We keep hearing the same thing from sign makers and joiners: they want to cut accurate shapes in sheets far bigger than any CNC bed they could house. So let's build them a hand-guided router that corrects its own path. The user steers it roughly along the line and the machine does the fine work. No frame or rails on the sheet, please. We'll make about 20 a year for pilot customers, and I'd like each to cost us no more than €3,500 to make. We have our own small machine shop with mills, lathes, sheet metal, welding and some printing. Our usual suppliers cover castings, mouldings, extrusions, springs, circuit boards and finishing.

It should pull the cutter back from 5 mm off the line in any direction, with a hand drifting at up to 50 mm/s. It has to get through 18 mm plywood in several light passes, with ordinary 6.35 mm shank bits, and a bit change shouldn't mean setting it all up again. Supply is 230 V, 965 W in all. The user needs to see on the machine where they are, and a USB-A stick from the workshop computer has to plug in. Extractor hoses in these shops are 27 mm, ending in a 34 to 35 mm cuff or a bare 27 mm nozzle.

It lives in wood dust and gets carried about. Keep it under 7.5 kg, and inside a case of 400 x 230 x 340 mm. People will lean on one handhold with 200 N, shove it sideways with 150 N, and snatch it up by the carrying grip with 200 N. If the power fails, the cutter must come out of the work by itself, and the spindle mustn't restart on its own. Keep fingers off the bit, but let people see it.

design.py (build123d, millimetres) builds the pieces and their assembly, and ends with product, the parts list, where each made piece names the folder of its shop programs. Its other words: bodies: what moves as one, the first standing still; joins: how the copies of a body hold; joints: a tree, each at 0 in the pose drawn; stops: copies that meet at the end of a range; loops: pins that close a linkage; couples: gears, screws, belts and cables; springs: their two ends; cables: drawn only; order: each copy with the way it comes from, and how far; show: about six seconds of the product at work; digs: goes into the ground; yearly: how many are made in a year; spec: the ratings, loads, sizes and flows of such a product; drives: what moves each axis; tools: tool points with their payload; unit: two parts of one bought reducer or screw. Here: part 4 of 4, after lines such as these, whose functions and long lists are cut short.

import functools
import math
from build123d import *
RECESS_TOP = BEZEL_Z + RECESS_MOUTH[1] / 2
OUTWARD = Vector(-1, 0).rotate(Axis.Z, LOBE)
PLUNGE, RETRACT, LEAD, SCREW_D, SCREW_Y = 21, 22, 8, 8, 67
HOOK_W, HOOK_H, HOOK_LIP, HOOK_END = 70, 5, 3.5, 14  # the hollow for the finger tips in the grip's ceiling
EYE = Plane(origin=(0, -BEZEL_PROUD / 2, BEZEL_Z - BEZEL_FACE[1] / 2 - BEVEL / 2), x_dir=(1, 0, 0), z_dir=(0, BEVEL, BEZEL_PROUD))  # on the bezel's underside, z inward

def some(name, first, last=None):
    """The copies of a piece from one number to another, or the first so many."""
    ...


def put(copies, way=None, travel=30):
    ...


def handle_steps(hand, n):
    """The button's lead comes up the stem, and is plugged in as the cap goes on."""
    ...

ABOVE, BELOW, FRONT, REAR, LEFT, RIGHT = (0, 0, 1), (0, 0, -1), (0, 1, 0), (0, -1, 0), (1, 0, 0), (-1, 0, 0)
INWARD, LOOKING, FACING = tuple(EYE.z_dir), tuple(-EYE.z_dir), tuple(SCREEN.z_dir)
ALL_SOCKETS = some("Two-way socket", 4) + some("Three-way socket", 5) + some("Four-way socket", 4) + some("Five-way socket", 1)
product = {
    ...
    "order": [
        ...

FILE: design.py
        put("Set screw-1", (OUTWARD.X, OUTWARD.Y, 0), 50), put("Set screw-2", (-OUTWARD.X, OUTWARD.Y, 0), 50),
        # The gib screws are turned in until the stage has no play. Wear is taken up from outside: at the horns from above, at the rear pad through the sole.
        put(some("Gib screw", 9), ABOVE),
        put("Finger guard-1", FRONT, 50), put(some("Guard screw", 2), RIGHT), put(some("Guard screw", 3, 4), LEFT),
        put("Dust port-1", ABOVE), put(some("Dust port screw", 2), ABOVE),
        {"group": "lower cover", "steps": [put("Lower cover-1"), put(some("Long insert M3", 4), BELOW)]},
        put("@lower cover", ABOVE, 210), put(some("Lower cover screw", 4), BELOW),
        *handle_steps("Right", 1), *handle_steps("Left", 2),
        {"group": "camera", "steps": [put("Camera bracket-1"), put("Camera-1", INWARD), put(some("Camera screw", 2), INWARD), put("Light board-1", LOOKING), put(some("Camera screw", 3, 4), LOOKING)]},
        {"group": "bezel", "steps": [
            put("Bezel-1"), put(some("Long insert M3", 11, 14) + some("Dowel", 11, 12), FRONT), put(some("Bracket insert", 2), LOOKING), put("@camera", tuple(EYE.y_dir), 40),
            put(some("Bracket screw", 2), LOOKING), put("Camera window-1", LOOKING)]},
        {"group": "main board", "steps": [put("Main board-1"), put(some("Motor driver", 3), REAR), put(ALL_SOCKETS, REAR), put(some("Heat sink", 3), REAR)]},
        {"group": "screen", "steps": [put("Screen frame-1"), put("Screen tape-1", FACING), put("Touchscreen-1", FACING)]},
        {"group": "filter", "steps": [put("Filter cover-1"), put("Air filter-1", REAR)]},
        {"group": "tower", "steps": [
            put("Tower-1"), put(some("Insert M4", 4), BELOW), put(some("Long insert M3", 7, 10) + some("Short insert M3", 12), REAR, 60),
            put(some("Short insert M3", 13, 14) + some("Long insert M3", 15, 18), LEFT, 50), put(some("Short insert M3", 15, 16), FRONT),
            put(some("Head insert", 6), ABOVE, 90), put(some("Head insert", 7, 10), FACING), put(some("Loop grommet", 2), REAR, 40), put(some("Floor grommet", 2), ABOVE, 90),
            put("Spindle relay-1", LEFT, 50), put(some("Relay screw", 2), LEFT, 50),
            put("USB socket-1", REAR, 60), put(some("Board screw", 11, 12), REAR, 60), put("Supply-1", REAR, 50), put("@main board", REAR, 50), put(some("Board screw", 10), REAR, 50),
            put("Processor module-1", ABOVE, 90), put(some("Processor screw", 4), ABOVE, 90), {"put": ["Fan-1"], "path": [[0, 0, 8], [0, 8, 0], [0, 0, 80]]}, put(some("Fan screw", 2), ABOVE, 90),
            put("@bezel", REAR, 40), put(some("Bezel screw", 4), FRONT, 90), put("@screen", FACING), put(some("Frame screw", 4), FACING)]},
        put("@tower", ABOVE, 190), put(some("Tower bolt", 2) + some("Tower screw", 2), BELOW, 60), put("@filter", FRONT), put(some("Filter screw", 2), FRONT),
        # The panel is wired on the bench. The housing's earth tail comes up through the pillar's floor and is pushed on its tab, as are the leads of relay and supply.
        {"group": "mains panel", "steps": [
            put("Mains panel-1"), put("Earth screw-4", LEFT), put("Toothed washer-8", RIGHT), put("Earth tabs-1", RIGHT), put("Earth nut-1", RIGHT),
            put("Cord gland-1", LEFT), put("Gland nut-1", RIGHT), put("Fuse holder-1", LEFT, 40), put("Holder nut-1", RIGHT, 40), put(["Mains switch-1", "Spindle outlet-1"], LEFT, 40)]},
        put("@mains panel", LEFT, 40), put(some("Panel screw", 4), LEFT),
        put("Upper cover-1", REAR, 50), put(some("Cover screw", 4), REAR),
        put("Sole-1", BELOW), put(some("Sole screw", 10), BELOW),
        {"group": "hatch", "steps": [put("Hatch-1"), put(some("Long insert M3", 5, 6), BELOW)]},
        put("@hatch", REAR), put(some("Lower cover screw", 5, 6), BELOW),
        # The router lifts out to change its bit, and comes back to the same place on the key pin.
        {"group": "router", "steps": [put(["Router cap-1", "Router barrel-1", "Router nose-1", "Router arbor-1"]), put("Collet-1", BELOW), put("Cutter-1", BELOW, 60), put("Collet nut-1", BELOW, 50)]},
        put("@router", ABOVE, 140), put("Pinch bolt-1", FRONT, 40), put("Spindle plug-1", LEFT),
    ],
    "show": [
        {"move": {"stage eccentric": first, "link eccentric": second, "plunge": height, "spindle": 720 * turns}, "seconds": 0.7}
        for turns, (first, second, height) in enumerate([(0, 0, RETRACT), (60, 60, RETRACT), (60, 60, -6), (-60, 60, -6), (-60, -60, -6), (60, -60, -6), (60, 60, -6), (60, 60, RETRACT), (0, 0, 0)], 1)
    ],
    # The loads are a hand leaning on a knob, a hand pushing one, and three times the weight on the carrying grip.
    "spec": {"grams": 6800, "volts": 230, "watts": 965, "loads": [
        {"on": "Right handle-1", "newtons": 200, "way": [0, 0, -1], "at": [-145, 100, 62]},
        {"on": "Left handle-1", "newtons": 150, "way": [-1, 0, 0], "at": [145, 100, 62]},
        {"on": "Bezel-1", "newtons": 200, "way": [0, 0, 1], "at": [0, 0, RECESS_TOP + HOOK_H]}]},
}
